**Background**

A state mapping agency surveys rivers, roads and forest from small airstrips. It is tendering for an unmanned twin-boom pusher aircraft that carries the agency's cameras and laser scanners. Crews of two bring it by van, put it together beside the strip and fly it under autopilot.

**Goals**

- Carry any payload from nothing to 8 kg, in a box up to 240 x 150 x 90 mm. The sensor looks straight down through a clear opening of at least 75 x 75 mm.
- Supply the payload with 6 V at 1.5 A and a trigger signal.
- Fly for 25 minutes at 90 km/h with the full payload.
- Take off and land on 300 m of paved strip, and survive touchdowns at 1.5 m/s of sink.
- Withstand 3 g at full take-off mass.

**Constraints**

- Wing span 3220 mm, set by the agency's hangar bays.
- Take-off mass at most 32 kg.
- Taken apart, no piece longer than 1.6 m, so that it fits the vans.
- No liquid fuel may travel in the vans.
- The drive must be made dead from outside, by someone standing clear of the propeller. The controls must keep working if the drive loses its power.
- Dry weather, 0 to 40 °C.
- 100 aircraft a year.
- The maker is a small workshop for wooden and plastic airframes. It can't lay up composite shells in moulds, and it has no hard tools for moulding plastics.

---

**What 28 kg asks of the wing**

I plan for 20 kg ready to fly and 8 kg of payload, so 28 kg or 275 N. The span is given. A chord of 394 mm, tapering to 273 mm outboard, gives about 1.1 m². At a lift coefficient of 1.3 the aircraft stalls near 18 m/s, so 25 m/s (90 km/h) is a comfortable survey speed and 20 m/s a fair touchdown speed.

**Where to cut a 3.2 m wing**

A wing split in the middle has halves of 1610 mm, already too long for the van before any joint is added. I cut it in three: a 992 mm centre panel and two outer panels. Each outer panel keeps its joining tube, which sticks out 341 mm, and measures 1455 mm.

The tube is 30 x 27 mm carbon. At 3 g the joint sees about 130 N m, and 130,000 / 912 mm³ gives 143 MPa. At the root, 255 N m over spar caps 47 mm apart puts 5.4 kN in 18 mm² of carbon strip, or 300 MPa, with no help counted from skin or sleeve. A second tube, 12 x 9 mm and 120 mm behind, takes the twist. A tongue and one M4 screw hold each panel on.

**Skins without moulds**

Carbon shells are out of this shop's reach. Formed ABS is the easy alternative, but its shear modulus is about 0.8 GPa, against about 3 GPa for birch plywood with its grain at 45°. For equal stiffness it would be some 4 mm thick: 2.2 m² x 4 mm is 9 kg, against under 2 kg of plywood. Take-off mass would pass 35 kg.

So the wing and tail have plywood skins of 0.8 to 1.2 mm, cut flat and rolled. The leading edge is too tight for plywood and becomes a routed spruce strip over glass tape.

The pod needs double curvature more than stiffness. It is formed ABS, 1.5 mm thick, in two halves over a skeleton of plywood frames, floor and deck. Top and belly close in by a few per cent toward the sides, so that each half leaves its form.

**A tail on two booms**

A flat tailplane with two fins needs three moving surfaces. An inverted V does the work with two panels and two servos, and it ties the booms together at the top.

At 33 m/s, a third above survey speed, the tail can give about 160 N; I take 200 N, or 100 N a boom. At the socket's mouth that is 100 N x 1.05 m = 105 N m, or 115 MPa in a 30 x 27 mm carbon tube. The booms stand 1010 mm apart, which leaves 189 mm between the propeller's tip and each tube. Their torque, about 134 N m a side, goes into the centre panel's skin. Outboard of the pod its ribs therefore stand at most 87 mm apart, to keep the thin skin from buckling; the stress at which it would is still to be worked out.

**Balancing any payload**

Motor and tail pull the balance aft, so both flight packs lie in the nose, centred 445 mm ahead of the wing's leading edge, at x 445. Empty, I estimate the balance at x -123. With 8 kg at x -18 it moves to (20 x -123 - 8 x 18) / 28 = -93.

I want about -115, so the battery tray slides aft in seven steps of 20 mm: 3.64 kg x 140 mm / 28 kg = 18 mm, which brings it to about -111. Ballast would do the same and eat payload.

With both packs out, the balance falls to about -250, behind the axle at -205, and the aircraft would sit on its tail. A carbon leg that clips to a boom prevents this. It is stowed in the pod.

**The payload bay**

The load stands on the floor between a fixed stop and a removable fence, 272 mm apart. Two straps, 176 mm wide inside, hold it down. Under the wing frame there is 104 mm of height. An 84 x 90 mm port with a clear pane opens below.

**Drive and supply**

Without liquid fuel the drive is electric. A 180 rpm/V outrunner at 130 A gives 0.053 x 130 = 6.9 N m and turns a 610 mm propeller directly at about 6500 rpm. It stands on four aluminium pillars; metal bushes through the plywood firewall take their clamping force.

Two lithium-ion packs of 21.6 V in series hold 43.2 V x 20 Ah = 864 Wh. With an assumed lift-to-drag ratio of 10 and 60% drive efficiency, cruise takes 27.5 N x 25 m/s / 0.6 = 1.15 kW. Four fifths of the charge lasts 36 minutes. Lithium polymer at 180 Wh/kg would weigh 1.2 kg more.

A red plug in the pod's left side, 0.6 m ahead of the propeller, breaks the drive's supply. Two small packs and a 6 V regulator feed the controls separately. A board fuses each servo and the payload outlet.

Cooling air enters under the cowl's front lip. A baffle leads it through the ring between its 116 mm bore and the 88 mm motor, about 4500 mm².

**Landing on a bow and a rocker**

At 1.5 m/s, 28 kg brings 31.5 J. I expect the main bow to give about 33 mm, so each wheel sees 2 x 15.75 / 0.033 = 955 N, say 1000 N. The bow is one strip of 7075 aluminium, 94 x 8 mm at the belly, and thins to 5 mm at the legs. At its bolts, 1000 N x 267 mm over 885 mm³ is 302 MPa. 7075-T6 yields near 500 MPa and 6061-T6 near 275, so only the first bears it. The holes' edges would see about twice as much, which is past yield, so their fatigue life must be worked out.

The nose wheel hangs on a rocker with a tension spring. It leads its steering axis by up to 62 mm, so a side force asks 180 N x 0.6 x 0.062 = 6.7 N m. A 5 N m servo through a 40 mm tiller and a 25 mm arm gives 8 N m at stall.

Air and tyres alone stop the aircraft too late. At touchdown the air holds back with 27.5 N x (20 / 25)² = 17.6 N, which fades with the square of the speed, and the tyres with some 0.03 x 275 N = 8.3 N. The landing roll would be 28 x 20² / (2 x 17.6) x ln(1 + 17.6 / 8.3), or about 360 m. So the speed controller is a reversible one, and the propeller brakes by running backwards.

The autopilot allows this only after the flare and below 14 m/s of airspeed. Empty, it should stall near 15 m/s; that rests on a guessed lift coefficient and must be measured before the limit of 14 m/s is set. The aircraft rolls 318 m x ln(25.9 / 16.9) = 136 m before it is that slow. At 3000 rpm I expect some 40 N from the propeller forwards and half of that, 20 N, backwards. The rest then takes 318 m x ln(1 + 8.6 / 28.3) = 84 m, which makes 220 m in all. Even 5 N would stop it after 295 m.

**Moving the surfaces**

At 33 m/s an aileron needs about 0.6 N m and a ruddervator 0.7 N m. A 2 N m servo with a 25 mm arm and a 36 mm horn gives 1.0 N m continuously and 2.9 N m at stall. Each of these servos sits on its own screwed cover. Pinned nylon hinges are the bearings.

**One hundred a year**

Flat plywood parts are laser-cut, with tenons that place them, so the skeleton needs few jigs. Boom sockets, tips and tail fittings are printed in PA12. Posts and spacers are turned. Wheels, latches, tubes, servos and electronics are bought, except for the distribution board.

**Putting it together**

The skeleton is bonded first, then drive, nose leg and tray go in before the pod is closed. The outer panels are bonded to their tubes while these sit in the centre panel, so that they line up. Wing leads have plugs at the panel joints. Tail leads run inside the booms and plug in as each boom goes home. Two hoses run from the pitot to the autopilot. In service, the hatch opens to packs and payload, a lid in the wing to the electronics, and two screws free the cowl once the propeller is off.

**Check against the brief**

- Payload mass: 20 + 8 = 28 kg by estimate, under 32 kg. Not shown until the aircraft is weighed and the floor worked out for 8 kg at 3 g, or 235 N.
- Payload box: fits the bay. Getting the largest box in, on a slant through the hatch, is to be tested.
- View: met, 84 x 90 mm.
- Payload supply: provided at the distribution board's socket, 6 V with a 2 A fuse for the 1.5 A asked, and a trigger line. A resettable fuse holds less when warm, so its rating at 40 °C needs checking. Each payload must bring its own lead up to it.
- 25 minutes at 90 km/h: to be tested; 36 calculated.
- 300 m strip: take-off and landing to be tested; a landing roll of 220 m calculated, with the propeller braking. If the drive is dead, nothing brakes: the roll is about 360 m and overruns the strip. That remains a miss until the main wheels get brakes, which aren't in the model yet.
- 1.5 m/s sink: to be tested. Ground clearance of 95 mm shrinks to 62 mm, and 62 / 410 lets the propeller touch at 8.6° nose-up, against about 7.4° needed. A harder landing can strike it; longer legs on the bow would give it room.
- 3 g: to be proof-loaded. The caps' 300 MPa is well under the 1000 MPa or so that pultruded carbon bears. Pegs, wing bolts, bonds and the second tube, with 134 N m / 0.12 m = 1.1 kN from the booms, must be worked out first.
- Span: met, 3220 mm.
- Mass: to be weighed; 28 kg estimated.
- Longest piece: met, 1455 mm.
- No liquid fuel: met.
- Drive made dead from outside, separate control supply: met.
- 0 to 40 °C: to be tested, above all motor cooling. The servos are unsealed, which dry weather allows.
- 100 a year: no shell moulds or hard tools needed; the hours per aircraft aren't worked out yet.
- Assembly by two: to be tried.

Two more weak spots stay open. The steering servo holds only 2.8 N m continuously, so it meets a touchdown's side force near stall: it needs a stronger servo or a wheel that leads less. And 0.3 mm of play in the wing tubes, over their 120 mm spacing, lets the tail move about 3 mm, which closer sleeves must reduce.

design.py (build123d, millimetres) builds the pieces and their assembly, and ends with product, the parts list, where each made piece names the folder of its shop programs. Its other words: bodies: what moves as one, the first standing still; joins: how the copies of a body hold; joints: a tree, each at 0 in the pose drawn; stops: copies that meet at the end of a range; loops: pins that close a linkage; rolls: how it runs on the floor; springs: their two ends; cables: drawn only; order: each copy with the way it comes from, and how far; show: about six seconds of the product at work; along: threaded on before the wire is fixed; carries: the load of its use; yearly: how many are made in a year; spec: the ratings, loads, sizes and flows of such a product; drives: what moves each axis; tools: tool points with their payload; balances: it walks, flies, swims or balances. Part 1 of 6:

FILE: design.py
"""Twin-boom pusher survey aircraft of 3220 mm span, with its electric pack.

x runs forward from the wing's leading edge, y to the left wing, z up from the ground.
"""
import math
from bisect import bisect
from functools import cache
from itertools import cycle
from typing import NamedTuple

from build123d import *



class Panel(NamedTuple):
    root: float  # chords
    tip: float
    sweep: float  # of the leading edge
    length: float
    thick: float  # shares of the chord
    camber: float
    hinge: float
    wall: float
    edge: float  # half the trailing edge's thickness, at the root


class Control(NamedTuple):
    panel: Panel
    start: float  # stations along the panel
    end: float
    cut_back: float  # of the trailing corner at the start
    hinges: tuple
    ribs: tuple
    bay: tuple  # station and share of the chord of its servo
    droop: float
    throw: float


class Bay(NamedTuple):
    panel: Panel
    bay: tuple  # station and share of the chord


class Plug(NamedTuple):
    wide: float  # its keyed nose
    thick: float
    deep: float
    grip: tuple  # what stays outside the socket


GLUE, WET = 0.12, 0.04  # bond line, and that of a tape laid wet or an edge bedded in epoxy
BUTT = 0.09  # each edge of a shell or skin stops this short of its seam
BEDDING = 0.6  # room over the outside of a skin, which is bent over a form and not moulded
SEAM = 0.6  # gap round hatch and lid
TAPE_T, TAPE_W, TAPE_REACH = 0.4, 25, 10  # glass tape backs the shells' seams; its reach behind a leading edge

# Wing
CENTRE = Panel(394, 394, 0, 496, 0.13, 0.04, 0.815, 1.2, 1.2)
OUTER = Panel(394, 273, 72, 1028, 0.13, 0.04, 0.815, 1, 1.06)
WING_Z, DIHEDRAL, JOINT_GAP = 492, 1, 0.8
NOSE_SHARE = 0.012  # of the chord: ahead of it the section is too tight for plywood, and is a spruce strip
# station; x and z of the leading and trailing edge; thickness and camber as shares of the panel's
TIP = [(0, -72, 0, -345, 0, 1, 1), (20, -74, 0.5, -344, 1, 0.98, 0.98), (40, -80, 3, -343, 4, 0.92, 0.9), (56, -91, 7, -342, 9, 0.8, 0.7),
       (68, -108, 12, -341, 16, 0.62, 0.42), (77, -140, 19, -340, 25, 0.38, 0.15), (82, -200, 26, -339, 33, 0.18, 0), (86, -285, 36, -339, 43, 0.05, 0)]
TIP_EDGE = 1.6  # half the trailing edge's height at the upturned point
TIP_BLUNT, TIP_BLUNT_ANGLE = 2.2, 5  # the point's feather edge is cut back to a printable width
TIP_PEGS, TIP_PEG_D, TIP_WALL, TIP_ROOT_WALL = (0.3, 0.62), 10, 1.2, 2
TIP_THICKENS, TIP_SETBACK = 40, 0.1  # from this station the hollow's nose falls back by this slope, to keep the wall where the leading edge sweeps
NOTCH_X, NOTCH_Y = -60, {1: 119, -1: 122.6}  # where the pod's shoulder enters the upper and the lower skin
LID_X, LID_Y = (-307, -100), 122.4
LID_LATCH_X, LID_LATCH_Y = -293, 69
LID_RIB_X, LID_RIB_Y, LID_BARS_X, LID_PLY, LID_BAR_DEEP, LID_LAP = (-301, -157), 75.6, (-165, -215, -258), 3, 10, 4  # the lid's frame
HOOK_TIP, HOOK_Z, HOOK_PLAY = -146.5, (26.5, 32.5), 0.55  # the lid's ribs hook through the main spar
LEDGE_X, LEDGE_T = (-317.2, -303.2), 3  # the lid rests on it, and the latches' pins go under it
WING_BOLT_X, WING_BOLT_Y = -352, 76
WING_SEAT_D, WING_SEAT_T = 16, 3  # the wing bears on two hard points under its bolts
BEAM_X, BEAM_DOWELS_X, BEAM_DOWEL, BEAM_UNDER, BEAM_BORES = (-366, -317.5), (-330, -350), (4, 20), 6, (6.6, 18.5)  # takes both bolts to the root ribs
ACCESS_X, ACCESS_Y = (-295, -165), 90  # opening from the wing into the pod
SPAR, SPAR_T, CAP_W, CAP_T, CAP_GAP = 0.38, 4, 12, 1.5, 0.22
WEB_HOLE_PITCH, WEB_HOLE_SHARE = 45, 0.55  # of the web's depth; only outboard of the joiner, where the shear is low
CENTRE_REAR_SPAR, HINGE_SPAR_AHEAD, REAR_SPAR_T, SPAR_TENON = 0.81, 16, 3, 8  # the other rear spars run parallel with their hinges
CENTRE_RIBS = [(123, 6), (170, 3), (260, 3), (337, 3), (414, 3), (490, 6)]  # inboard face and thickness; close, since this skin takes the booms' torque
OUTER_RIBS = [(0, 6), (26, 4), (230, 3), (350, 6), (620, 3), (820, 3), (1025, 3)]
JOINERS = [(-125, 17, 30, 1.5, 340, 360), (-245, 14, 12, 1.5, 180, 240)]  # x, z, diameter, wall, length in the centre and the outer panel
SLEEVE_WALL, SLEEVE_PLAY, REAR_SLEEVE_L = 1, (0.1, 0.2), 240
PACKER_T = 12  # ties the main joiner to the spar's web
PEG_Y, PEG_Z, PEG_D, PEG_L, PEG_RISE = 60, 11, 8, 40, 2.5  # the wing's front pegs
PEG_WALLS, PEG_TENON, PEG_TENON_Z = [(-64.5, 9), (-87, 4)], 20, 14  # middle and thickness; both are tenoned through the root ribs
TONGUE_X, TONGUE_Y, TONGUE_W, TONGUE_T, TONGUE_L, PAD_T = -75, 468, 16, 4, 76, 6  # retains the outer panel
PLUG_X, PLUG_Z, PLUG_W, PLUG_H, PLUG_L, WING_SOCKET_L = -197, 16, 26, 10, 10, 14  # wing connector
LIGHT_Y, LIGHT_S = 990, 0.5
SENSOR_BAY = Bay(CENTRE, (215, 0.65))  # a cover under each side: the pitot on the left, the compass on the right, far from the drive's leads
NIPPLE_D, NIPPLE_L, NIPPLE_PITCH = 3, 10, 10  # for the pitot and the static hose

# Booms and tail
BOOM_Y, BOOM_Z, BOOM_D, BOOM_WALL = 505, 463, 30, 1.5
BOOM_FRONT, BOOM_L, BOOM_BOLT_X = -235, 1290, -330
BOOM_BUSH_D, BOOM_PLUG_L, JACK_D, JACK_L = 6, 12, 26, 14  # bushes take the cross bolts, and a plug in each end mates as the boom goes home
KEY_W, JACK_KEY_H, PLUG_KEY_L = 4, 1.5, 4  # a rib clocks each jack in its seat, and a lug each plug in a notch of the boom
# x, half width, top, bottom, fullness
SOCKET = [(-440, 16.8, 479.8, 446.2, 2), (-417, 18, 485, 444, 2.1), (-394, 19, 491, 442.5, 2.4), (-360, 19.8, 496, 441.5, 2.8), (-310, 20, 498, 441, 3),
          (-245, 20, 498, 441, 3), (-180, 20, 498, 441, 3), (-112, 20, 498, 442, 3)]
SOCKET_NOSE = [SOCKET[-1], (-90, 19, 498, 443.5, 2.9), (-70, 17, 497, 447, 2.7), (-54, 14, 496, 453, 2.5), (-42, 10, 494, 461, 2.3), (-33, 5, 490, 472, 2)]
SOCKET_WALL, SOCKET_NOSE_WALL = 2.5, 1.5  # both are hollow ahead of the jack
SOCKET_LUGS, NOSE_LUG = [(-335, -290, 11), (-142, -114, 1)], (-106, -88, 18)  # ends and top; bonded between the root ribs
TAIL = Panel(290, 290, 0, 615, 0.11, 0, 0.74, 0.8, 1.3)
TAIL_X, TAIL_SLOPE = -1415, 34.8
TAIL_SKIN = (64, 565)  # between the apex cap and the boom sleeve
TAIL_RIBS, TAIL_RIB_T, TAIL_PRINT_WALL = (64, 250, 410, 562), 3, 1
TAIL_TUBE_X, TAIL_TUBE_D, TAIL_TUBE = -72, 16, (40, 590)
SLEEVE_R, SLEEVE_FRONT, TAIL_BOLT_X = 17.3, 39, -23
STRAP_X, STRAP_W, STRAP_T, STRAP_R, STRAP_Z, STRAP_END, STRAP_SCREWS = -100, 22, 1.2, 2, 16.9, 50, (16, 42)
APEX_DOWELS = (-45, -150)

# Control surfaces
AILERON = Control(OUTER, 235, 1026, 0, (273, 513, 753, 993), (238, 400, 780, 1023), (560, 0.53), 7, 20)
RUDDERVATOR = Control(TAIL, 6, 563, 56, (77, 298, 519), (70, 220, 560), (351, 0.45), 17, 25)
FLAP_SKIN, FLAP_GAP, FLAP_SPAR_X, FLAP_PLY = 0.8, 1.3, -15, 2
LEAF_L, LEAF_W, LEAF_T, KNUCKLE_R = 12, 16, 0.8, 1.1
LEAF_HOLES, LEAF_HOLE_D = [(7.5, 4), (7.5, -4)], 3
HINGE_BLOCK_W, HINGE_BLOCK_NOSE, HINGE_BLOCK_DEEP, FLAP_BLOCK_DEEP = 26, 2.5, 14, 8  # each leaf is keyed to a block that stands on a spar
HORN_R, HORN_T, ARM_R, ARM_TOP, BALL_Z, BALL_H = 36, 2, 25, 16.6, 4, 6.5
# Standard servo: case 40.3 x 20.2 x 37.2, holes on 48 x 10
SERVO_L, SERVO_W, SERVO_UP, SERVO_DOWN, SERVO_AXIS, SERVO_HOLES, EAR_T = 40.3, 20.2, 10.2, 27, 10, (48, 10), 2.5
SERVO_EARS_Y = 3  # on its cover
BLOCK = (9, 12, SERVO_W)
COVER, COVER_T, COVER_SCREWS = (60, 70), 1.5, (48, 62)
BAY, BAY_WINDOW, BAY_T, INSERT_D = (76, 80), (60, 52), 4, 4.6

# Pod: x, half width, top, bottom, widest line, fullness above and below it
POD = [(-400, 118, 532, 268, 358, 11, 5.5), (-300, 121, 532, 262, 358, 11, 5.5), (-150, 123, 532, 257, 358, 11, 5.5), (-60, 124, 532, 254, 358, 11, 5.5),
       (0, 125, 526, 252, 358, 6.5, 5.3), (60, 127, 521, 250, 358, 3.8, 5), (150, 128, 520, 247, 358, 2.9, 4.8), (300, 129, 520, 244, 354, 2.8, 4.4),
       (420, 125, 518, 240, 348, 2.7, 3.9), (520, 114, 505, 238, 341, 2.55, 3.4), (600, 96, 478, 242, 336, 2.4, 2.9), (660, 73, 441, 255, 332, 2.25, 2.5),
       (700, 47, 399, 275, 330, 2.1, 2.2), (722, 26, 366, 296, 329, 2, 2), (733, 0, 328, 328, 328, 2, 2)]
REAR, NOSE = POD[0][0], POD[-1][0]
POD_WALL, HATCH_WALL, POD_GLUE = 1.5, 1.2, 0.18
POD_DRAFT = 0.03  # sides, top and belly lean in from their middles
HATCH_NOSE_Z, HATCH_SLOPE, HATCH_L, HATCH_RAKE, CORNER_R = 330, 6.6, 609, 50, 4
LATCH_X, LATCH_STUDS, LATCH_REACH, CATCH_SCREWS = 172, (-6.5, -17), 13.2, (8, 8.5)
SILL_W, SILL_T, RIM_REAR = 14, 4, -595
CUSHION_D, CUSHION_T, RIM_RISE, CUSHION_X = 10, 3, 2.5, -588  # firm rubber, squeezed by a sixth: about 90 N in each bail
GUIDE_X, GUIDE_HIGH, GUIDE_TOE = -579, 36, 8  # two toes inside the sill locate the hatch's rear
KEEPER_X, FORMER_X, HATCH_PEG_Z, KEEPER_BORE, KEEPER_MOUTH = -95, -90.5, 20, 6.3, 11  # front fastening of the hatch
FIREWALL_T, FRAME_T, WING_FRAME_T, GEAR_FRAME_T = 9, 4, 6, 9
GEAR_FRAMES, BAY_FRAMES, FRAME_OPENING = (-283, -168), (140, 330, 470), 98  # rear faces
FLOOR_Z, FLOOR_END, DECK_Z, DECK_X, BOARD_Y, BOARD_T, DECK_BAR = 292, 486, 416, (-300, -45), 90, 4, 16
PLATE_T, TAB_Y, TAB_W = 9, 50, 30
BEARER_W, BEARER_T = 28, 12  # a bearer along each gear frame fills the room between the gear plate and the floor, and the bolts clamp all three
GEAR_PLATE_Z = FLOOR_Z - BEARER_T - PLATE_T
TENON_H, WINDOW_R = 3.8, 12  # a tenon stands in a board; the corners of the boards' windows
LANE_Y, LANE_Z, LANE_PITCH, LANE_SLOT = 109, 334.5, 8, (18, 9)  # leads run through the frames, clear of the payload; the drive's pair lies together
COWL = [(REAR, 122, 489.5, 234, 330, 14, 2.2), (-450, 119, 486.5, 247, 338, 14, 2.2), (-500, 115.5, 482, 268, 352, 13, 2.3), (-545, 110, 474, 300, 370, 12, 2.5),
        (-578, 102, 463, 332, 388, 10, 2.9), (-595, 95, 454, 348, 398, 9, 3.4)]  # as the pod's rows
COWL_WALL, COWL_EDGE_R, COWL_OPENING, COWL_OPENING_Z = 1, 5, (112, 72), 400
COWL_RING_T, COWL_RING_OPENING, COWL_RING_Z, COWL_INLET_W = 6, (210, 180), 380, 184  # cooling air enters between the belly and the cowl's lip
BAFFLE_X, BAFFLE_T, BAFFLE_BORE = -530, 2, 116  # the propeller draws all of it along the motor
COWL_DOWELS, COWL_SCREWS, DRIVER_HOLE = [(88, 445), (-88, 445)], [(88, 325), (-88, 325)], 10

# Undercarriage
BOW_TOP, BOW_T, BOW_Y, BOW_R, BOW_FRONT, BOW_WIDE = 257, 8, 306, 140, -174, (94, 60)
BOW_FOOT, BOW_LEG_T = 44, 5  # each knee thins from the inside toward its leg
GEAR_X = BOW_FRONT - BOW_WIDE[0] / 2
GEAR_BOLT_X, GEAR_BOLT_Y, GEAR_SPACER_D = 37, 60, 18
GEAR_BOLTS = [(GEAR_X + x, y) for x in (GEAR_BOLT_X, -GEAR_BOLT_X) for y in (GEAR_BOLT_Y, -GEAR_BOLT_Y)]
WHEEL_X, WHEEL_R, WHEEL_W, HUB_W, AXLE_SPACER = -205, 62.5, 20, 24, 5.5
AXLE_D, BEARING_D, BEARING_W, RING_D, AXLE_FLANGE = 8, 22, 7, 12, (20, 4)  # bearings 608; the spacer's flange backs the axle against the leg
NOSE_WHEEL_R, NOSE_WHEEL_W = 47.5, 28
POST_X, RAKE, STEERED, STEER_THROW = 621, 5, 18, 30
POST_D, POST_FOOT, FOOT_W, FOOT_TOP = 18, -7.5, 10, 28
POST_SHOULDER, POST_TOP, JOURNAL_D, ANCHOR_Z, ANCHOR_D = 162, 210, 11.96, 134, 5
ROCKER_ANGLE, ROCKER_TRAVEL, ROCKER_PINS = 52, (0, 26), {"spring": -48, "pivot": 0, "stop": 18, "axle": 73}
ROCKER_GAP, ROCKER_T, ROCKER_W, PIN_D = 30, 3, 15, 7.96
CHEEK_T, CHEEK_R, CHEEK_DOWEL_D, CHEEK_DOWEL_Z, BUFFER_D = 6, 22, 5, 20, 12  # the stop pin's buffer swings in a fork on each side of the foot
SPRING_D, SPRING_WIRE, SPRING_COILS, SPRING_STRETCH = 13, 2.5, 31.25, 6  # the quarter turn stands its hooks across each other
STEER_BLOCK, STEER_BLOCK_BACK, STEER_SCREWS = (28, 44, 36), -14, (30, 20)
TILLER_T, BULKHEAD_T, BACKING_T, TRAY_T, STEER_SERVO_X = 8, 9, 3, 6, -70
TILLER_PIN, TILLER_PIN_TURN = (3, 24), 25  # a cross dowel takes the steering torque
DOWEL_GRIP = 0.02  # the nose leg's dowels stay in by their fit alone: their holes are reamed this much under size
TILLER_R, STEER_STOP, STEER_STOP_AT, STEER_STOP_PIN = 40, 32, (8, -15), (5, 20)  # the tiller's ears meet a dowel just past full lock

THRUST_Z, MOTOR_HOLES, STANDOFF_D, STANDOFF_L = COWL_OPENING_Z, 76, 14, 80
FIREWALL_BUSH_D, WASHERS = 8, {5: (15, 5.3, 1), 6: (18, 6.4, 1.6)}  # ISO 7093: across, bore, thickness
MOTOR_D, MOTOR_L, PROP_SEAT, PROP_HUB, PROP_D, PROP_PITCH = 88, 76, 124, 20, 610, 305
PROP_HUB_D, PROP_WASHER_T, PROP_SHAFT_L, SPINNER_SEAT = 44, 3, 37, 34
ESC, ESC_Z, ESC_SCREWS = (35, 84, 52), 318, 98
CAPACITORS, CAPACITOR_EARS_Z = (56, 44, 26), 376  # the bank plugs into the controller's top, and the supply into the bank's: all under the cowl
LEAD_WINDOW, LEAD_WINDOW_Z = (44, 36), 430  # the supply's plug passes through the firewall
POWER_MODULE, MODULE_X, MODULE_Y, MODULE_LEDGE = (50, 22, 18), -636, 103, (-676, 92)  # behind the fuse, on a ledge of the sill: its end and its inner edge
PACK, PACK_X, STRAP_PITCH = (182, 68, 78), 445, 106
PACK_PLAY, PACK_FOAM = 2, (60, 6, 3)  # a strip on the rear stop holds each pack against the front one; a sheet of foam lies between two packs
PACK_TRAY_Z, PACK_TRAY = 322, (208, 176)  # over the steering servo, so that the packs balance the tail
TRIM_STEP, TRIM_STEPS, TRAY_SCREWS_X = 20, 7, (362, 402)  # the tray moves aft in steps to balance a payload
RAIL_X, RAIL_Y, RAIL_T, RAIL_TENONS_X, RAIL_NUT_DEEP = (215, 545), 80, 9, (250, 400), 6
SERVO_PACK, SERVO_PACK_X, STRAP_WIDE = (104, 34, 18), 270, 25
PACK_Y, SERVO_PACK_Y = ((pack[1] + PACK_PLAY) / 2 for pack in (PACK, SERVO_PACK))
TWIN_SOCKET, TWIN_SOCKET_X = (16, 56, 12), 170  # takes the servo packs' plugs
STOP_T, STOPS = 6, {"Pack stop": (120, 24, 45), "Servo pack stop": (64, 8, 20), "Payload stop": (140, 40, 18)}  # width, height, place of the tenons
# The payload lies between a stop and a fence, and both of its straps ahead of the wing frame, where the hatch opens
PAYLOAD_X, PAYLOAD_L, PAYLOAD_STRAPS_X, PAYLOAD_STRAP_Y, PAYLOAD_BAR, PAYLOAD_SCREWS_AT = -18, 270, (-28, 98), 88, (36, 140), (15, 50)
PORT_X, PORT, PORT_FRAME, PANE, PANE_T, PANE_SCREWS = 35, (84, 90), (128, 134), (108, 114), 2, (96, 102)  # its sensor looks down through floor and belly
SHELF, SHELF_Y, FUSE_X, SERIES_X = (-548, -386), 98, -508, -426  # on the hatch's sill
SERIES_SOCKET, SERIES_PITCH = (72, 24, 20), 35
SWITCH_AT, SWITCH_D, SWITCH_L = (-110, 450), 12, 18  # x and z; flush in the pod's left side, under the wing
ARMING_AT, ARMING_D, ARMING_L, ARMING_NUT = (-20, 384), 40, 26, (46, 5)  # in the pod's left side, under the sill, below the wing's leading edge and away from the propeller
FUSE, FUSE_EAR_T, FUSE_SCREWS = (50, 22, 20), 3, 62
PCB, PCB_T, PCB_HOLES, PCB_X, PCB_RISE = (90, 100), 1.6, (70, 90), -234, 12
AUTOPILOT, AUTOPILOT_X, DAMPER_H = (80, 50, 24), -112, 10
DECK_UNITS = {"Regulator": ((60, 36, 14), (-110, -62)), "Radio": ((54, 32, 13), (-110, 62))}  # size, place
RECEIVER = (48, 44, 16)
AERIAL = (-258, 72)  # stands on the deck
# Keyed, latching sockets on the board; no two have the same number of poles
HEADERS = {"left wing": 8, "speed controller": 4, "payload": 5, "steering": 3, "right wing": 9}
HEADER_AT = {name: (10 - 1.5 * (poles - 1), 34 - 17 * k) for k, (name, poles) in enumerate(HEADERS.items())}
PCB_INLET, PCB_SIGNALS = (30, -32), (35, 0)
PLUGS = {"Signal plug": Plug(7, 3.5, 5, (8, 4.5, 3)), "Servo pack plug": Plug(10, 5, 7, (11, 6, 8)), "Pack plug": Plug(28, 13, 14, (32, 16, 24)),
         "Arming plug": Plug(28, 13, 14, (32, 16, 20)), "Phase plug": Plug(32, 11, 12, (36, 14, 16)), "Steering plug": Plug(10, 4, 6, (11, 5, 6)),
         "Wing plug": Plug(20, 5, 6, (PLUG_W, PLUG_H, PLUG_L)), "Boom plug": Plug(14, 8, 7, ())}
# With both flight packs out, the tail rests on a stand that clips to a boom; it is stowed inside the pod's right side
STAND_AT, STAND_D, STAND_L, STAND_CLIP_W, STAND_SEAT = (-107, 440), 8, 440, 14, 19


# Places and plain shapes

def across(place, symmetric="y"):
    """The place on the right side for a piece that is symmetric in its own y."""
    plane = Plane(place)
    origin, x, z = (Vector(v.X, -v.Y, v.Z) for v in (plane.origin, plane.x_dir, plane.z_dir))
    return facing(origin, z if symmetric == "y" else -z, x)


SIDES = ("left", "right")


def on_side(side, place, symmetric="y"):
    return place if side == "left" else across(place, symmetric)


def facing(origin, z, x=None):
    return Plane(origin, x_dir=x, z_dir=z).location


def point(place, x=0, y=0, z=0):
    return (place * Pos(x, y, z)).position


def way(place, x=0, y=0, z=0):
    return point(place, x, y, z) - place.position


def grid(along, wide):
    return [(i * along / 2, j * wide / 2) for i in (1, -1) for j in (1, -1)]


def solve(function, low, high):
    """Where a function passes zero between two values."""
    for _ in range(40):
        middle = (low + high) / 2
        low, high = (middle, high) if (function(middle) > 0) == (function(low) > 0) else (low, middle)
    return low


def smooth(knots, values, u):
    """A curve through the values that never overshoots them."""
    rates = [(b - a) / (v - t) for a, b, t, v in zip(values, values[1:], knots, knots[1:])]
    slopes = [rates[0], *(2 * p * q / (p + q) if p * q > 0 else 0 for p, q in zip(rates, rates[1:])), rates[-1]]
    k = min(max(bisect(knots, u) - 1, 0), len(rates) - 1)
    h = knots[k + 1] - knots[k]
    t = (u - knots[k]) / h
    return (1 + 2 * t) * (1 - t) ** 2 * values[k] + t * (1 - t) ** 2 * h * slopes[k] + t * t * (3 - 2 * t) * values[k + 1] + t * t * (t - 1) * h * slopes[k + 1]


def spline(points, closed=False):
    return Edge.make_spline(points, periodic=closed, parameters=list(range(len(points) + closed)))


def joined(first, second):
    """The outline between two curves that run the same way."""
    ends = [Edge.make_line(first @ k, second @ k) for k in (0, 1) if (first @ k - second @ k).length > 1e-4]
    return Wire([first, *ends, second])


def polygon(points):
    return Face(Wire.make_polygon(list(points)))


def squarish(turn, fullness):
    c, s = math.cos(turn), math.sin(turn)
    r = (abs(c) ** fullness + abs(s) ** fullness) ** (-1 / fullness)
    return r * c, r * s


def fairing_section(x, half, top, bottom, fullness, inset=0.0):
    ring = [squarish((k / 40 - 0.25) * math.tau, fullness) for k in range(40)]
    return spline([Vector(x, (half - inset) * u, (top + bottom) / 2 + ((top - bottom) / 2 - inset) * v) for u, v in ring], True)


def faired(rows, inset=0.0):
    """A smooth body through rows of x, half width, top, bottom and fullness."""
    return Solid.make_loft([Wire([fairing_section(*row, inset)]) for row in rows])


def rod(start, end, diameter):
    start, end = Vector(start), Vector(end)
    return Solid.make_cylinder(diameter / 2, (end - start).length, Plane(start, z_dir=end - start))


def blind_hole(at, inward, diameter, depth):
    """It ends in the drill's point."""
    return facing(at, inward) * turned((0, 0), (diameter / 2, 0), (diameter / 2, depth), (0, depth + 0.3 * diameter))


def plate(outline, thickness):
    """A flat piece, half its thickness each side of z = 0."""
    with BuildPart() as sheet:
        extrude(Pos(0, 0, -thickness / 2) * outline, amount=thickness, dir=(0, 0, 1))
    return sheet.part


def turned(*corners):
    """A piece about z, from the radius and height of its corners."""
    with BuildPart() as round_piece:
        with BuildSketch(Plane.XZ):
            Polygon(*corners, align=None)
        revolve(axis=Axis.Z)
    return round_piece.part


def tube(outside, inside, length):
    return turned((inside / 2, 0), (outside / 2, 0), (outside / 2, length), (inside / 2, length))


def led_in(outside, inside, length, edge):
    """A tube whose ends are chamfered: outside for a positive edge, else in the bore."""
    r, bore, out, within = outside / 2, inside / 2, max(edge, 0), max(-edge, 0)
    end = dict.fromkeys([(bore, within), (bore + within, 0), (r - out, 0), (r, out)])
    return turned(*end, *[(q, length - z) for q, z in reversed(end)])


def mouth(at, inward, bore, edge=0.8):
    """What a lead-in chamfer takes from a bore."""
    return Solid.make_cone(bore / 2 + edge + 0.2, bore / 2 - 0.2, edge + 0.4, Plane(Vector(at) - Vector(inward) * 0.2, z_dir=inward))


def plug_nose(name, play=0.0):
    """Under z = 0; two corners are cut off, so that it goes in one way only."""
    wide, thick, deep, _ = PLUGS[name]
    with BuildPart() as nose:
        with BuildSketch() as section:
            Rectangle(wide + 2 * play, thick + 2 * play)
            chamfer(section.vertices().group_by(Axis.X)[-1], thick / 3)
        extrude(amount=-deep - 0.3 * (play != 0))
        if not play:
            chamfer(nose.faces().sort_by(Axis.Z)[0].edges(), thick / 10)
    return nose.part


def plug_room(name, place, play=-0.01):
    """A socket's hollow, with its mouth at a place; it grips the plug unless it is given play."""
    return place * plug_nose(name, play)


def mirrored(piece):
    return mirror(piece, Plane.XZ)


UP = (Align.CENTER, Align.CENTER, Align.MIN)
FLIP = Rot(180, 0, 0)
UPRIGHT = Plane.XZ.location  # a rib in its panel
CROSSWISE = Plane.YZ.location  # a frame in the pod
ORIGIN = Location()
ALONG_Y, ALONG_X = Rot(-90, 0, 0), Rot(0, 90, 0)  # turn z that way
ABOVE, BELOW, AHEAD, BEHIND, LEFT, RIGHT = (0, 0, 1), (0, 0, -1), (1, 0, 0), (-1, 0, 0), (0, 1, 0), (0, -1, 0)
FLOOR_TOP, DECK_TOP = FLOOR_Z + BOARD_T, DECK_Z + BOARD_T

WING = Pos(0, 0, WING_Z)
OUTER_AT = WING * Pos(0, CENTRE.length + JOINT_GAP, 0) * Rot(DIHEDRAL, 0, 0)
TAIL_AT = Pos(TAIL_X, BOOM_Y, BOOM_Z) * Rot(-TAIL_SLOPE, 0, 0) * Pos(0, -TAIL.length, 0)
HATCH_AT = Pos(NOSE, 0, HATCH_NOSE_Z) * Rot(0, HATCH_SLOPE, 0)
AXLE_DROP = way(Rot(0, -RAKE, 0) * Rot(0, 0, STEERED) * Rot(0, ROCKER_ANGLE, 0), ROCKER_PINS["axle"]).Z
LEG = Pos(POST_X, 0, NOSE_WHEEL_R - AXLE_DROP) * Rot(0, -RAKE, 0)  # on the rocker's pivot, z up the post
POST_AT = LEG * Rot(0, 0, STEERED)
ROCKER_AT = POST_AT * Rot(0, ROCKER_ANGLE, 0)
MOTOR_AT = facing((REAR - WASHERS[5][2] - STANDOFF_L, 0, THRUST_Z), (-1, 0, 0), (0, 1, 0))


# Aerofoils: side is 1 above and -1 below, s the share of the chord behind the leading edge

def chord(p, y):
    return p.root + (p.tip - p.root) * y / p.length


def foil_point(p, y, s, side, inset=0.0):
    def on_skin(u):
        t = u * u
        half = 5 * p.thick * (0.2969 * u - 0.126 * t - 0.3516 * t ** 2 + 0.2843 * t ** 3 - 0.1036 * t ** 4)  # NACA four-digit section
        mean = p.camber * (1 - ((t - 0.4) / (0.4 if t < 0.4 else 0.6)) ** 2)
        return Vector(-p.sweep * y / p.length - t * chord(p, y), y, (mean + side * (half + t * p.edge / p.root)) * chord(p, y))

    root = math.sqrt(s)
    run = (on_skin(root + 1e-5) - on_skin(root - 1e-5)).normalized()
    return on_skin(root) + Vector(-run.Z, 0, run.X) * (inset * side)


def share_at(p, y, x):
    return (-p.sweep * y / p.length - x) / chord(p, y)


def foil_z(p, x, y, side, inset=0.0):
    return foil_point(p, y, solve(lambda s: foil_point(p, y, s, side, inset).X - x, 0, 1.05), side, inset).Z


def foil_points(p, y, side, inset=0.0, end=1.0):
    """From the leading edge to a square cut at the end."""
    x = foil_point(p, y, end, side).X
    return [*(foil_point(p, y, end * (k / 24) ** 2, side, inset) for k in range(24)), Vector(x, y, foil_z(p, x, y, side, inset))]


def foil(p, y, inset=0.0, end=1.0, moved=lambda q: q):
    return joined(*(spline([moved(q) for q in foil_points(p, y, side, inset, end)]) for side in (1, -1)))


def on_skin(p, x, y, side, inset=0.0):
    """Tangent to the skin, with z upward."""
    front, back = (Vector(x + d, y, foil_z(p, x + d, y, side, inset)) for d in (1, -1))
    run = (front - back).normalized()
    return facing((front + back) / 2, (-run.Z, 0, run.X), run)


def skin_section(p, y, side, end):
    """From the nose strip to the end; both edges are cut square to the skin."""
    shares = [(math.sqrt(NOSE_SHARE) * (1 - k / 24) + math.sqrt(end) * k / 24) ** 2 for k in range(25)]
    return joined(*(spline([foil_point(p, y, s, side, inset) for s in shares]) for inset in (0, p.wall)))


def skin(p, span, side, end=1.0, openings=(), holes=()):
    span = span[0] + BUTT, span[1] - BUTT
    sections = [skin_section(p, y, side, end) for y in span]
    with BuildPart() as shell:
        if p.root == p.tip:
            extrude(Face(sections[0]), amount=span[1] - span[0], dir=(0, 1, 0))
        else:
            add(Solid.make_loft(sections, ruled=True))
        for place, diameter in holes:
            add(rod(point(place, z=-5), point(place, z=5), diameter), mode=Mode.SUBTRACT)
        for corners in openings:
            extrude(polygon(corners), amount=80, both=True, mode=Mode.SUBTRACT)
    return shell.part


def nose_back(p, y):
    return foil_point(p, y, NOSE_SHARE, 1).X


def nose_place(p, span):
    """On the strip's back, with x along it and z forward."""
    start, end = (Vector(nose_back(p, y) + BUTT, y, 0) for y in span)
    run = (end - start).normalized()
    return facing(start, (run.Y, -run.X, 0), run)


def nose_section(p, span, k, count=8):
    """The points across one end of a strip."""
    inward, last = nose_place(p, span).inverse(), NOSE_SHARE - BUTT / chord(p, span[k])
    points = [point(inward, *foil_point(p, span[k], last * (j / count) ** 2, 1 if j > 0 else -1)) for j in range(-count, count + 1)]
    return [Vector(round(points[0].X) + 0.5 - k, q.Y, q.Z - points[0].Z) for q in points]


def make_nose_strip(p, span):
    arcs = [spline(nose_section(p, span, k)) for k in (0, 1)]
    with BuildPart() as strip:
        add(Solid.make_loft([Wire([arc, Edge.make_line(arc @ 1, arc @ 0)]) for arc in arcs], ruled=True))
    return strip.part


def make_nose_tape(p, span):  # backs the nose strip and laps both skins
    def face(y, deep):
        front, back = nose_back(p, y) - deep, foil_point(p, y, 0, 1).X - TAPE_REACH
        return [[Vector(x, y, foil_z(p, x, y, side, p.wall + deep)) for k in range(4) for x in [front + (back - front) * k / 3]] for side in (1, -1)]

    def section(y):
        (top, bottom), (under_top, over_bottom) = (face(y, deep) for deep in (WET, WET + TAPE_T))
        laps = [spline(points) for points in (top, under_top[::-1], over_bottom, bottom[::-1])]
        return Wire([edge for lap, following in zip(laps, laps[1:] + laps[:1]) for edge in (lap, Edge.make_line(lap @ 1, following @ 0))])

    with BuildPart() as tape:
        add(Solid.make_loft([section(span[0] + 0.5), section(span[1] - 0.5)], ruled=True))
    return tape.part


def box_corners(xs, half):
    return [(xs[0], -half), (xs[1], -half), (xs[1], half), (xs[0], half)]


def spar_x(p, y, s):
    """A spar on the hinge's share of the chord stands a little ahead of it."""
    return foil_point(p, y, s, 1).X + HINGE_SPAR_AHEAD * (s == p.hinge)


def spar_line(p, y, s, capped=False):
    """x, and the lower and upper edge of a spar's web."""
    x = spar_x(p, y, s)
    inset = p.wall + (CAP_GAP + CAP_T if capped else GLUE)
    half = 0 if capped else REAR_SPAR_T / 2
    return x, max(foil_z(p, x + d, y, -1, inset) for d in (-half, half)), min(foil_z(p, x + d, y, 1, inset) for d in (-half, half))


def spar_place(p, s):
    start, end = (Vector(spar_x(p, y, s), y, 0) for y in (0, p.length))
    run = (end - start).normalized()
    return facing(start, (run.Y, -run.X, 0), run)


def spar_web(p, s, span, thickness, ribs=(), capped=False, openings=(), lightened=()):
    """Slotted from above for the ribs that cross it; openings: station, height, and their sizes; lightened: the bays that have a row of round holes."""
    stretch = 1 / way(spar_place(p, s), 1).Y
    (_, low0, high0), (_, low1, high1) = (spar_line(p, y, s, capped) for y in span)
    with BuildSketch() as web:
        Polygon((span[0] * stretch, low0), (span[1] * stretch, low1), (span[1] * stretch, high1), (span[0] * stretch, high0), align=None)
        for y, t in ribs:
            with Locations(((y + t / 2) * stretch, sum(spar_line(p, y + t / 2, s, capped)[1:]) / 2)):
                Rectangle(t + 0.3, 60, align=(Align.CENTER, Align.MIN), mode=Mode.SUBTRACT)
        for y, z, wide, high in openings:
            with Locations((y * stretch, z)):
                Rectangle(wide, high, mode=Mode.SUBTRACT)
        for (start, t), (end, _) in lightened:
            count = round((end - start - t) / WEB_HOLE_PITCH)
            for y in [start + t + (end - start - t) * (k + 0.5) / count for k in range(count)]:
                _, low, high = spar_line(p, y, s, capped)
                with Locations((y * stretch, (low + high) / 2)):
                    Circle(round(WEB_HOLE_SHARE * (high - low)) / 2, mode=Mode.SUBTRACT)
    return plate(web.sketch, thickness)


def cap_places(p, span):
    """Under and over the main spar's web."""
    places = []
    for edge, side in ((1, -1), (2, 1)):
        start, end = (Vector(line[0], y, line[edge] + side * CAP_T / 2) for y in span for line in [spar_line(p, y, SPAR, True)])
        run = (end - start).normalized()
        places.append(facing((start + end) / 2, Vector(run.Y, -run.X, 0).cross(run), run))
    return places


def seen_on_rib(place, y):
    """Where the y axis of a place in the panel passes a rib, and how far it is turned."""
    run, forward = way(place, y=1), way(place, x=1)
    at = place.position + run * ((y - place.position.Y) / run.Y)
    return Pos(at.X, at.Z) * Rot(0, 0, math.degrees(math.atan2(forward.Z, forward.X)))


def rib(p, y, thickness, end, bays, slots=(), rounds=(), windows=()):
    """bays: lightening holes; slots: the spars that it is lapped over; rounds, windows: what passes through."""
    inset, middle = p.wall + GLUE, y + thickness / 2
    with BuildSketch() as web:
        add(Face(foil(p, y + thickness, inset, end, lambda q: Vector(q.X, q.Z))))
        split(bisect_by=Plane.YZ.offset(foil_point(p, y + thickness, 0, 1).X - TAPE_REACH - 1.2), keep=Keep.BOTTOM)  # clears the tape
        for bay in bays:
            edges = [[foil_point(p, middle, s, side, inset) for side in (1, -1)] for s in bay]
            high = round(min((top - bottom).length for top, bottom in edges) - 12)
            front, back = (Vector((top + bottom).X / 2, (top + bottom).Z / 2) for top, bottom in edges)
            with Locations(Pos((front + back) / 2) * Rot(0, 0, math.degrees(math.atan2((front - back).Y, (front - back).X)))):
                SlotOverall((front - back).length, high, mode=Mode.SUBTRACT)
        for s, width, capped in slots:
            x, low, high = spar_line(p, middle, s, capped)
            with Locations((x, (low + high) / 2)):
                Rectangle(width + 0.3, 60, align=(Align.CENTER, Align.MAX), mode=Mode.SUBTRACT)
            if capped:
                with Locations((x, low + 0.1 - 5), (x, high - 0.1 + 5)):
                    Rectangle(CAP_W + 0.6, 10, mode=Mode.SUBTRACT)
        for place, diameter in rounds:
            with Locations(seen_on_rib(place, middle)):
                Circle(diameter / 2, mode=Mode.SUBTRACT)
        for place, wide, high in windows:
            with Locations(seen_on_rib(place, middle)):
                Rectangle(wide, high, mode=Mode.SUBTRACT)
    return plate(web.sketch, thickness)


def rib_place(y, thickness):
    return Pos(0, y + thickness / 2, 0) * UPRIGHT


def up_to_spar(p, y):
    return p.hinge - (HINGE_SPAR_AHEAD + REAR_SPAR_T / 2 + 0.06) / chord(p, y)


# Ailerons and ruddervators, hinged at their upper skins

def hinge_point(p, y):
    return foil_point(p, y, p.hinge, 1, p.wall + LEAF_T / 2 + 0.03)


def along_hinge(p, origin, forward):
    run = (hinge_point(p, p.length) - hinge_point(p, 0)).normalized()
    return facing(origin, forward.cross(run), run.cross(forward.cross(run)))


@cache
def flap_frame(c):
    """On the hinge line at the panel's root, with the upper skin flat over z = 0."""
    p = c.panel
    return along_hinge(p, hinge_point(p, 0), foil_point(p, 0, p.hinge, 1) - foil_point(p, 0, 1, 1))


def flap_chord(c, y):
    return -(flap_frame(c).inverse() * Pos(foil_point(c.panel, y, 1, 1))).position.X


@cache
def flap_underside(c):
    """The inner face of the lower skin: y runs along the trailing edge."""
    p = c.panel
    start, end = (Vector(-flap_chord(c, y), y, LEAF_T / 2 - 0.02) for y in (0, p.length))
    deep = (flap_frame(c).inverse() * Pos(foil_point(p, 0, p.hinge, -1, FLAP_SKIN))).position
    normal = (deep - start).cross(end - start)
    return facing(start, normal, (end - start).cross(normal))


def flap_depth(c, x, y):
    under = Plane(flap_underside(c))
    return under.origin.Z - ((x - under.origin.X) * under.z_dir.X + (y - under.origin.Y) * under.z_dir.Y) / under.z_dir.Z


def flap_start(c, x):
    return c.start + c.cut_back * -x / flap_chord(c, c.start)


def flap_corners(c, front):
    return [(front, flap_start(c, front)), (front, c.end), (-flap_chord(c, c.end), c.end), (-flap_chord(c, c.start + c.cut_back), c.start + c.cut_back)]


@cache
def bay_frame(c):
    """The face that a cover is screwed to: y is parallel to the hinge."""
    p, (y, s) = c.panel, c.bay
    x = foil_point(p, y, s, -1).X
    front, back = (Vector(x + d, y, foil_z(p, x + d, y, -1, p.wall)) for d in (BAY[0] / 2, -BAY[0] / 2))
    frame = along_hinge(p, (front + back) / 2, front - back)
    corners = [point(frame, *corner) for corner in grid(*BAY)]
    return Pos(0, 0, 0.04 + max(foil_z(p, q.X, q.Y, -1, p.wall) - q.Z for q in corners)) * frame


def bay_opening(c):
    return [(q.X, q.Y) for i, j in ((1, 1), (-1, 1), (-1, -1), (1, -1)) for q in [point(bay_frame(c), i * (COVER[0] / 2 + 0.8), j * (COVER[1] / 2 + 0.8))]]


SERVO_IN_BAY = Pos(SERVO_AXIS, SERVO_EARS_Y, SERVO_W / 2) * Rot(-90, 0, 0)


@cache
def horn_ball(c):
    """The seat of the ball on the horn, in the control's frame."""
    inward = flap_frame(c).inverse() * bay_frame(c)
    return Vector(0, point(inward, y=SERVO_EARS_Y + ARM_TOP).Y, 0) + way(inward, z=-HORN_R)


def arm_place(c, swing):
    return bay_frame(c) * SERVO_IN_BAY * Rot(0, 0, 90 + swing)


def arm_swing(c, angle):
    """The servo's angle for a control's, trailing edge up."""
    def apart(swing, up):
        return (point(arm_place(c, swing), ARM_R, 0, ARM_TOP) - point(flap_frame(c) * Rot(0, up, 0), *horn_ball(c))).length

    return solve(lambda swing: apart(swing, angle) - apart(0, 0), -70, 70)


def make_flap_upper_skin(c):
    with BuildSketch() as outline:
        Polygon(*flap_corners(c, -FLAP_GAP), align=None)
    return plate(outline.sketch, FLAP_SKIN)


def make_flap_lower_skin(c):
    def laid(x, y):
        return tuple((flap_underside(c).inverse() * Pos(x, y, flap_depth(c, x, y))).position)[:2]

    y = horn_ball(c).Y - HORN_T / 2
    with BuildSketch() as outline:
        Polygon(*(laid(*corner) for corner in flap_corners(c, FLAP_SPAR_X + 2)), align=None)
        Polygon(*(laid(x, y + j * (HORN_T / 2 + 0.2)) for x, j in ((0, -1), (0, 1), (-38, 1), (-38, -1))), align=None, mode=Mode.SUBTRACT)  # for the horn
    return plate(outline.sketch, FLAP_SKIN)


def make_flap_spar(c):
    back = FLAP_SPAR_X - FLAP_PLY / 2
    start = flap_start(c, back)
    with BuildSketch() as outline:
        Polygon((start, flap_depth(c, back, start) + 0.03), (c.end, flap_depth(c, back, c.end) + 0.03), (c.end, LEAF_T / 2), (start, LEAF_T / 2), align=None)
    return plate(outline.sketch, FLAP_PLY)


def flap_wedge(c, y):
    front, back = FLAP_SPAR_X - FLAP_PLY / 2, 9 - flap_chord(c, y)
    return [(front, flap_depth(c, front, y) + 0.04), (front, LEAF_T / 2), (back, LEAF_T / 2), (back, flap_depth(c, back, y) + 0.04)]


def make_flap_rib(c, k=0):
    with BuildSketch() as outline:
        Polygon(*flap_wedge(c, c.ribs[k]), align=None)
    return plate(outline.sketch, FLAP_PLY)


def make_horn(c):
    ball = horn_ball(c)
    wedge = flap_wedge(c, ball.Y)
    heel = flap_depth(c, -36, ball.Y) + 0.04
    under = (wedge[0][0], wedge[0][1] - 3)
    with BuildSketch() as outline:
        Polygon(*wedge, (-36, heel), (-35, heel - 4), (ball.X - 2.5, ball.Z - 4.3), (ball.X + 3, ball.Z + 4), under, align=None)
        with Locations((ball.X, ball.Z)):
            Circle(5.2)
            Circle(1.6, mode=Mode.SUBTRACT)
    return plate(outline.sketch, HORN_T)


def fixed_leaf(c, y):
    """Turned to lie against the panel's upper skin."""
    def proud(turn):
        q = point(flap_frame(c) * Pos(0, y, 0) * Rot(0, turn, 0), LEAF_L, 0, LEAF_T / 2)
        return q.Z + 0.03 - foil_z(c.panel, q.X, q.Y, 1, c.panel.wall)

    return flap_frame(c) * Pos(0, y, 0) * Rot(0, solve(proud, -10, 10), 0)


def hinge_block(reach, deep):
    """Holds a leaf against its skin: reach gives the spar's face at each depth. Its studs pass through the leaf, and are bonded to the skin with its cheeks."""
    top = LEAF_T / 2 - 0.04
    with BuildPart() as block:
        with BuildSketch(Plane.XZ):
            Polygon((HINGE_BLOCK_NOSE, top), (HINGE_BLOCK_NOSE, -HINGE_BLOCK_NOSE), (reach(-deep) - 1.5, -deep), (reach(-deep), -deep), (reach(top), top), align=None)
        extrude(amount=HINGE_BLOCK_W / 2, both=True)
        with Locations((0, 0, -LEAF_T / 2 - 0.04)):
            Box(2 * LEAF_L + 0.4, LEAF_W + 0.4, LEAF_T, align=UP, mode=Mode.SUBTRACT)
        add([rod((x, y, -1), (x, y, top), LEAF_HOLE_D - 0.4) for x, y in LEAF_HOLES])
    return block.part


def make_hinge_block(c):
    def reach(z):
        return min(solve(lambda x: point(to_spar, x, 0, z).Z + REAR_SPAR_T / 2 + 0.08, 0, 30) for to_spar in leaves)

    leaves = [(spar_place(c.panel, c.panel.hinge)).inverse() * fixed_leaf(c, y) for y in c.hinges]
    return hinge_block(reach, HINGE_BLOCK_DEEP)


def make_flap_block():
    return hinge_block(lambda z: -FLAP_SPAR_X - FLAP_PLY / 2 - 0.06, FLAP_BLOCK_DEEP)


def cover_blank():
    with BuildSketch() as outline:
        RectangleRounded(*COVER, 2)
        with Locations(*grid(*COVER_SCREWS)):
            Circle(1.6, mode=Mode.SUBTRACT)
    return outline.sketch


def make_servo_cover():
    blank = cover_blank()
    with BuildSketch() as outline:
        add(blank)
        with Locations((SERVO_AXIS, SERVO_EARS_Y + ARM_TOP - 1)):
            SlotOverall(32, 4.5, mode=Mode.SUBTRACT)
    return plate(outline.sketch, COVER_T)


NIPPLES = [(j * NIPPLE_PITCH / 2, 0) for j in (1, -1)]


def make_pitot_cover():
    blank = cover_blank()
    with BuildSketch() as outline:
        add(blank)
        with Locations(*NIPPLES):
            Circle(NIPPLE_D / 2 + 0.5, mode=Mode.SUBTRACT)
    return plate(outline.sketch, COVER_T)


def make_receiver_cover():
    return plate(cover_blank(), COVER_T)


def make_servo_frame():
    with BuildSketch() as outline:
        RectangleRounded(*BAY, 3)
        RectangleRounded(*BAY_WINDOW, 1, mode=Mode.SUBTRACT)
        with Locations(*grid(*COVER_SCREWS)):
            Circle(INSERT_D / 2, mode=Mode.SUBTRACT)
    return plate(outline.sketch, BAY_T)


BLOCK_X = SERVO_L / 2 + 0.2 + BLOCK[0] / 2
BLOCK_PILOTS = [(SERVO_HOLES[0] / 2 - BLOCK_X, BLOCK[1] / 2, j * SERVO_HOLES[1] / 2) for j in (1, -1)]


def make_servo_block():
    with BuildPart() as block:
        Box(*BLOCK)
        for x, y, z in BLOCK_PILOTS:
            add(rod((x, y, z), (x, -y, z), 1.6), mode=Mode.SUBTRACT)
    return block.part


# Centre panel

CENTRE_SPAN = (-CENTRE.length, CENTRE.length)
ALL_CENTRE_RIBS = [*CENTRE_RIBS, *((-y - t, t) for y, t in CENTRE_RIBS)]

WING_BOLT = on_skin(CENTRE, WING_BOLT_X, WING_BOLT_Y, -1)
TONGUE_SCREW = on_skin(CENTRE, TONGUE_X, TONGUE_Y, -1)
UNDER_PAD = Pos(0, 0, CENTRE.wall + 0.08)
TONGUE_AT = TONGUE_SCREW * UNDER_PAD * Pos(0, 0, PAD_T + TONGUE_T / 2)
BEAM_AT = on_skin(CENTRE, WING_BOLT_X, 0, -1) * UNDER_PAD
BEAM_DOWELS = [Vector(x, CENTRE_RIBS[0][0], sum(foil_z(CENTRE, x, 0, side) for side in (1, -1)) / 2) for x in BEAM_DOWELS_X]
PLUG_AT = Pos(PLUG_X, CENTRE.length, PLUG_Z)
PEG_AT = Pos(NOTCH_X, PEG_Y, PEG_Z) * Rot(0, PEG_RISE, 0)


def centre_cuts(side):
    """The openings and holes of a skin."""
    notch = box_corners((NOTCH_X - 2.5 * (side < 0), 10), NOTCH_Y[side])
    if side > 0:
        return [notch, box_corners((LID_X[0] - SEAM, LID_X[1] + SEAM), LID_Y + SEAM)], [(on_side(hand, WING_BOLT * Pos(0, 0, 12)), 13) for hand in SIDES]
    holes = [(on_side(hand, place), d) for place, d in ((WING_BOLT, WING_SEAT_D + 1), (TONGUE_SCREW, 8.5)) for hand in SIDES]
    return [notch, box_corners(ACCESS_X, ACCESS_Y), *([(x, j * y) for x, y in bay_opening(SENSOR_BAY)[::j]] for j in (1, -1))], holes


def make_centre_skin(side):
    return skin(CENTRE, CENTRE_SPAN, side, 1, *centre_cuts(side))


LID_SLOTS = [[(x, y + j * LID_LATCH_Y) for x, y in box_corners((LID_LATCH_X - 2.5, LID_LATCH_X + 11), 1.8)] for j in (1, -1)]


def make_wing_lid():
    return skin(CENTRE, (-LID_Y, LID_Y), 1, share_at(CENTRE, 0, LID_X[0]), [box_corners((LID_X[1], 10), 2 * LID_Y), *LID_SLOTS])


def make_lid_tongue():
    with BuildSketch() as outline:
        RectangleRounded(20, 2 * LID_Y - 4, 3)
    return plate(outline.sketch, 2)


def under_lid(x):
    return foil_z(CENTRE, x, 0, 1, CENTRE.wall + GLUE)


def lid_bar_top(x):
    return under_lid(x - LID_PLY / 2)


def make_lid_rib():
    back, front = LID_RIB_X
    web = spar_x(CENTRE, 0, SPAR) - SPAR_T / 2
    with BuildSketch() as outline:
        with BuildLine():
            top = Spline(*[(x, under_lid(x)) for k in range(7) for x in [back + (front - back) * k / 6]])
            Polyline(top @ 1, (front, HOOK_Z[1]), (web, HOOK_Z[1]), (HOOK_TIP, HOOK_Z[1] - 1.5), (HOOK_TIP, HOOK_Z[0] + 1), (web, HOOK_Z[0]),
                     (LID_BARS_X[-1], under_lid(LID_BARS_X[-1]) - 13), (back, under_lid(back) - 7), top @ 0)
        make_face()
        with Locations(*[(x, lid_bar_top(x) - LID_LAP) for x in LID_BARS_X]):
            Rectangle(LID_PLY + 0.2, 10, align=(Align.CENTER, Align.MIN), mode=Mode.SUBTRACT)
    return plate(outline.sketch, LID_PLY)


def make_lid_bar():
    with BuildSketch() as outline:
        Rectangle(2 * LID_Y - 2, LID_BAR_DEEP, align=(Align.CENTER, Align.MAX))
        with Locations((LID_RIB_Y, -LID_LAP), (-LID_RIB_Y, -LID_LAP)):
            Rectangle(LID_PLY + 0.2, 10, align=(Align.CENTER, Align.MAX), mode=Mode.SUBTRACT)
    return plate(outline.sketch, LID_PLY)


BETWEEN_ROOT_RIBS = 2 * (CENTRE_RIBS[0][0] - 0.1)


def make_lid_ledge():
    with BuildSketch() as outline:
        Rectangle(LEDGE_X[1] - LEDGE_X[0], BETWEEN_ROOT_RIBS)
    return plate(outline.sketch, LEDGE_T)


def in_beam(x, y, z):
    return point(BEAM_AT.inverse(), x, y, z)


def beam_section():
    """It fills the wing between the skins: x and z from where its bolts leave the lower one."""
    back, front = BEAM_X
    top = [in_beam(x, 0, under_lid(x)) for k in range(4) for x in [front + (back - front) * k / 3]]
    return [*((in_beam(x, 0, foil_z(CENTRE, x, 0, -1)).X, 0) for x in BEAM_X), *((q.X, q.Z) for q in top)]


BEAM_DOWEL_DEEP = BEAM_DOWEL[1] - CENTRE_RIBS[0][1] + 1
BEAM_WINDOW, BEAM_MIDDLE = (112, 26), sum(BEAM_X) / 2 - WING_BOLT_X


def make_bolt_beam():
    holes = [blind_hole(in_beam(q.X, j * q.Y, q.Z), (0, -j, 0), BEAM_DOWEL[0] + 0.1, BEAM_DOWEL_DEEP) for q in BEAM_DOWELS for j in (1, -1)]
    with BuildPart() as beam:
        with BuildSketch(Plane.XZ):
            Polygon(*beam_section(), align=None)
        extrude(amount=BETWEEN_ROOT_RIBS / 2, both=True)
        for j in (1, -1):
            add(rod((0, j * WING_BOLT_Y, -1), (0, j * WING_BOLT_Y, 30), BEAM_BORES[0]), mode=Mode.SUBTRACT)
            add(rod((0, j * WING_BOLT_Y, BEAM_UNDER), (0, j * WING_BOLT_Y, 30), BEAM_BORES[1]), mode=Mode.SUBTRACT)
        add(holes, mode=Mode.SUBTRACT)
        with BuildSketch():
            with Locations((BEAM_MIDDLE, 0)):
                SlotOverall(*BEAM_WINDOW, rotation=90)
        extrude(amount=30, mode=Mode.SUBTRACT)
    return beam.part


def rear_spar_middle():
    x, low, high = spar_line(CENTRE, 0, CENTRE_REAR_SPAR)
    return x, (low + high) / 2


def make_centre_rib(k):
    y, thickness = CENTRE_RIBS[k]
    rounds = [(Pos(x, 0, z), d + 2 * SLEEVE_WALL + 0.2) for x, z, d, *_ in JOINERS[:2 if k else 1]]
    slots = [(SPAR, SPAR_T, True), (CENTRE_REAR_SPAR, REAR_SPAR_T, False)]
    if k == 0:
        x, z = rear_spar_middle()
        tenons = [(Pos(x, 0, z), 0.75 * thickness, SPAR_TENON + 0.2), *((Pos(wall, 0, PEG_TENON_Z), t + 0.2, PEG_TENON + 0.2) for wall, t in PEG_WALLS)]
        return rib(CENTRE, y, thickness, 0.96, [(0.43, 0.59)], slots[:1], rounds + [(Pos(q), BEAM_DOWEL[0] + 0.1) for q in BEAM_DOWELS], tenons)
    if y + thickness < CENTRE.length:
        return rib(CENTRE, y, thickness, 0.96, [(0.08, 0.24), (0.43, 0.58), (0.66, 0.76)], slots, rounds)
    return rib(CENTRE, y, thickness, 0.96, [], slots, rounds, [(TONGUE_AT, TONGUE_W + 0.4, TONGUE_T + 0.4), (PLUG_AT, PLUG_W + 0.2, PLUG_H + 0.2)])


def make_centre_spar():
    hooks = [(j * LID_RIB_Y, sum(HOOK_Z) / 2, LID_PLY + 0.8, HOOK_Z[1] - HOOK_Z[0] + 2 * HOOK_PLAY) for j in (1, -1)]
    return spar_web(CENTRE, SPAR, CENTRE_SPAN, SPAR_T, ALL_CENTRE_RIBS, True, hooks)


def make_centre_rear_spar():  # from a tenon in the root rib outward
    (y, thickness), z = CENTRE_RIBS[0], rear_spar_middle()[1]
    shoulders = [(y + thickness / 2, z + j * (SPAR_TENON / 2 + 5), thickness + 0.1, 10) for j in (1, -1)]
    return spar_web(CENTRE, CENTRE_REAR_SPAR, (y + 0.2, CENTRE.length), REAR_SPAR_T, CENTRE_RIBS[1:], openings=shoulders)


def peg_height(x):
    return PEG_Z + (NOTCH_X - x) * math.tan(math.radians(PEG_RISE))


def make_peg_wall(k):
    middle, thickness = PEG_WALLS[k]
    low, high = (pick(foil_z(CENTRE, middle + j * thickness / 2, 0, side, CENTRE.wall + WET) for j in (1, -1)) for side, pick in ((-1, max), (1, min)))
    with BuildSketch() as outline:
        with Locations((0, (low + high) / 2)):
            Rectangle(2 * CENTRE_RIBS[0][0], high - low)
            SlotOverall(2 * PEG_Y - 36, 20, mode=Mode.SUBTRACT)
        with Locations(*[(j * CENTRE_RIBS[0][0], PEG_TENON_Z) for j in (1, -1)]):
            Rectangle(2 * CENTRE_RIBS[0][1], PEG_TENON)
        with Locations(*[(j * PEG_Y, peg_height(middle)) for j in (1, -1)]):
            Circle(PEG_D / 2 + 0.15, mode=Mode.SUBTRACT)
    return plate(outline.sketch, thickness)


def make_tongue_pad():
    with BuildSketch() as outline:
        RectangleRounded(24, 36, 3)
        Circle(2.25, mode=Mode.SUBTRACT)
    return plate(outline.sketch, PAD_T)


def make_seat(bore):
    with BuildSketch() as outline:
        Circle(WING_SEAT_D / 2)
        Circle(bore / 2, mode=Mode.SUBTRACT)
    return plate(outline.sketch, WING_SEAT_T)


def make_wing_tongue():
    with BuildSketch() as outline:
        with Locations((0, TONGUE_L / 2 - 10)):
            RectangleRounded(TONGUE_W, TONGUE_L, 5)
        Circle(2, mode=Mode.SUBTRACT)  # M4
    return plate(outline.sketch, TONGUE_T)


# Outer panels

OUTER_SPAN = (0, OUTER.length)
OUTER_SPAR_SPAN = (0.2, OUTER.length - 0.2)
ROOT_BAY, AILERON_ROOT = (sum(OUTER_RIBS[0]), OUTER_RIBS[1][0]), sum(OUTER_RIBS[2])
FROM_CENTRE = OUTER_AT.inverse() * WING
BOOM_LEAD = on_skin(OUTER, PLUG_X - 8, 16, -1)  # where the tail's lead leaves the wing
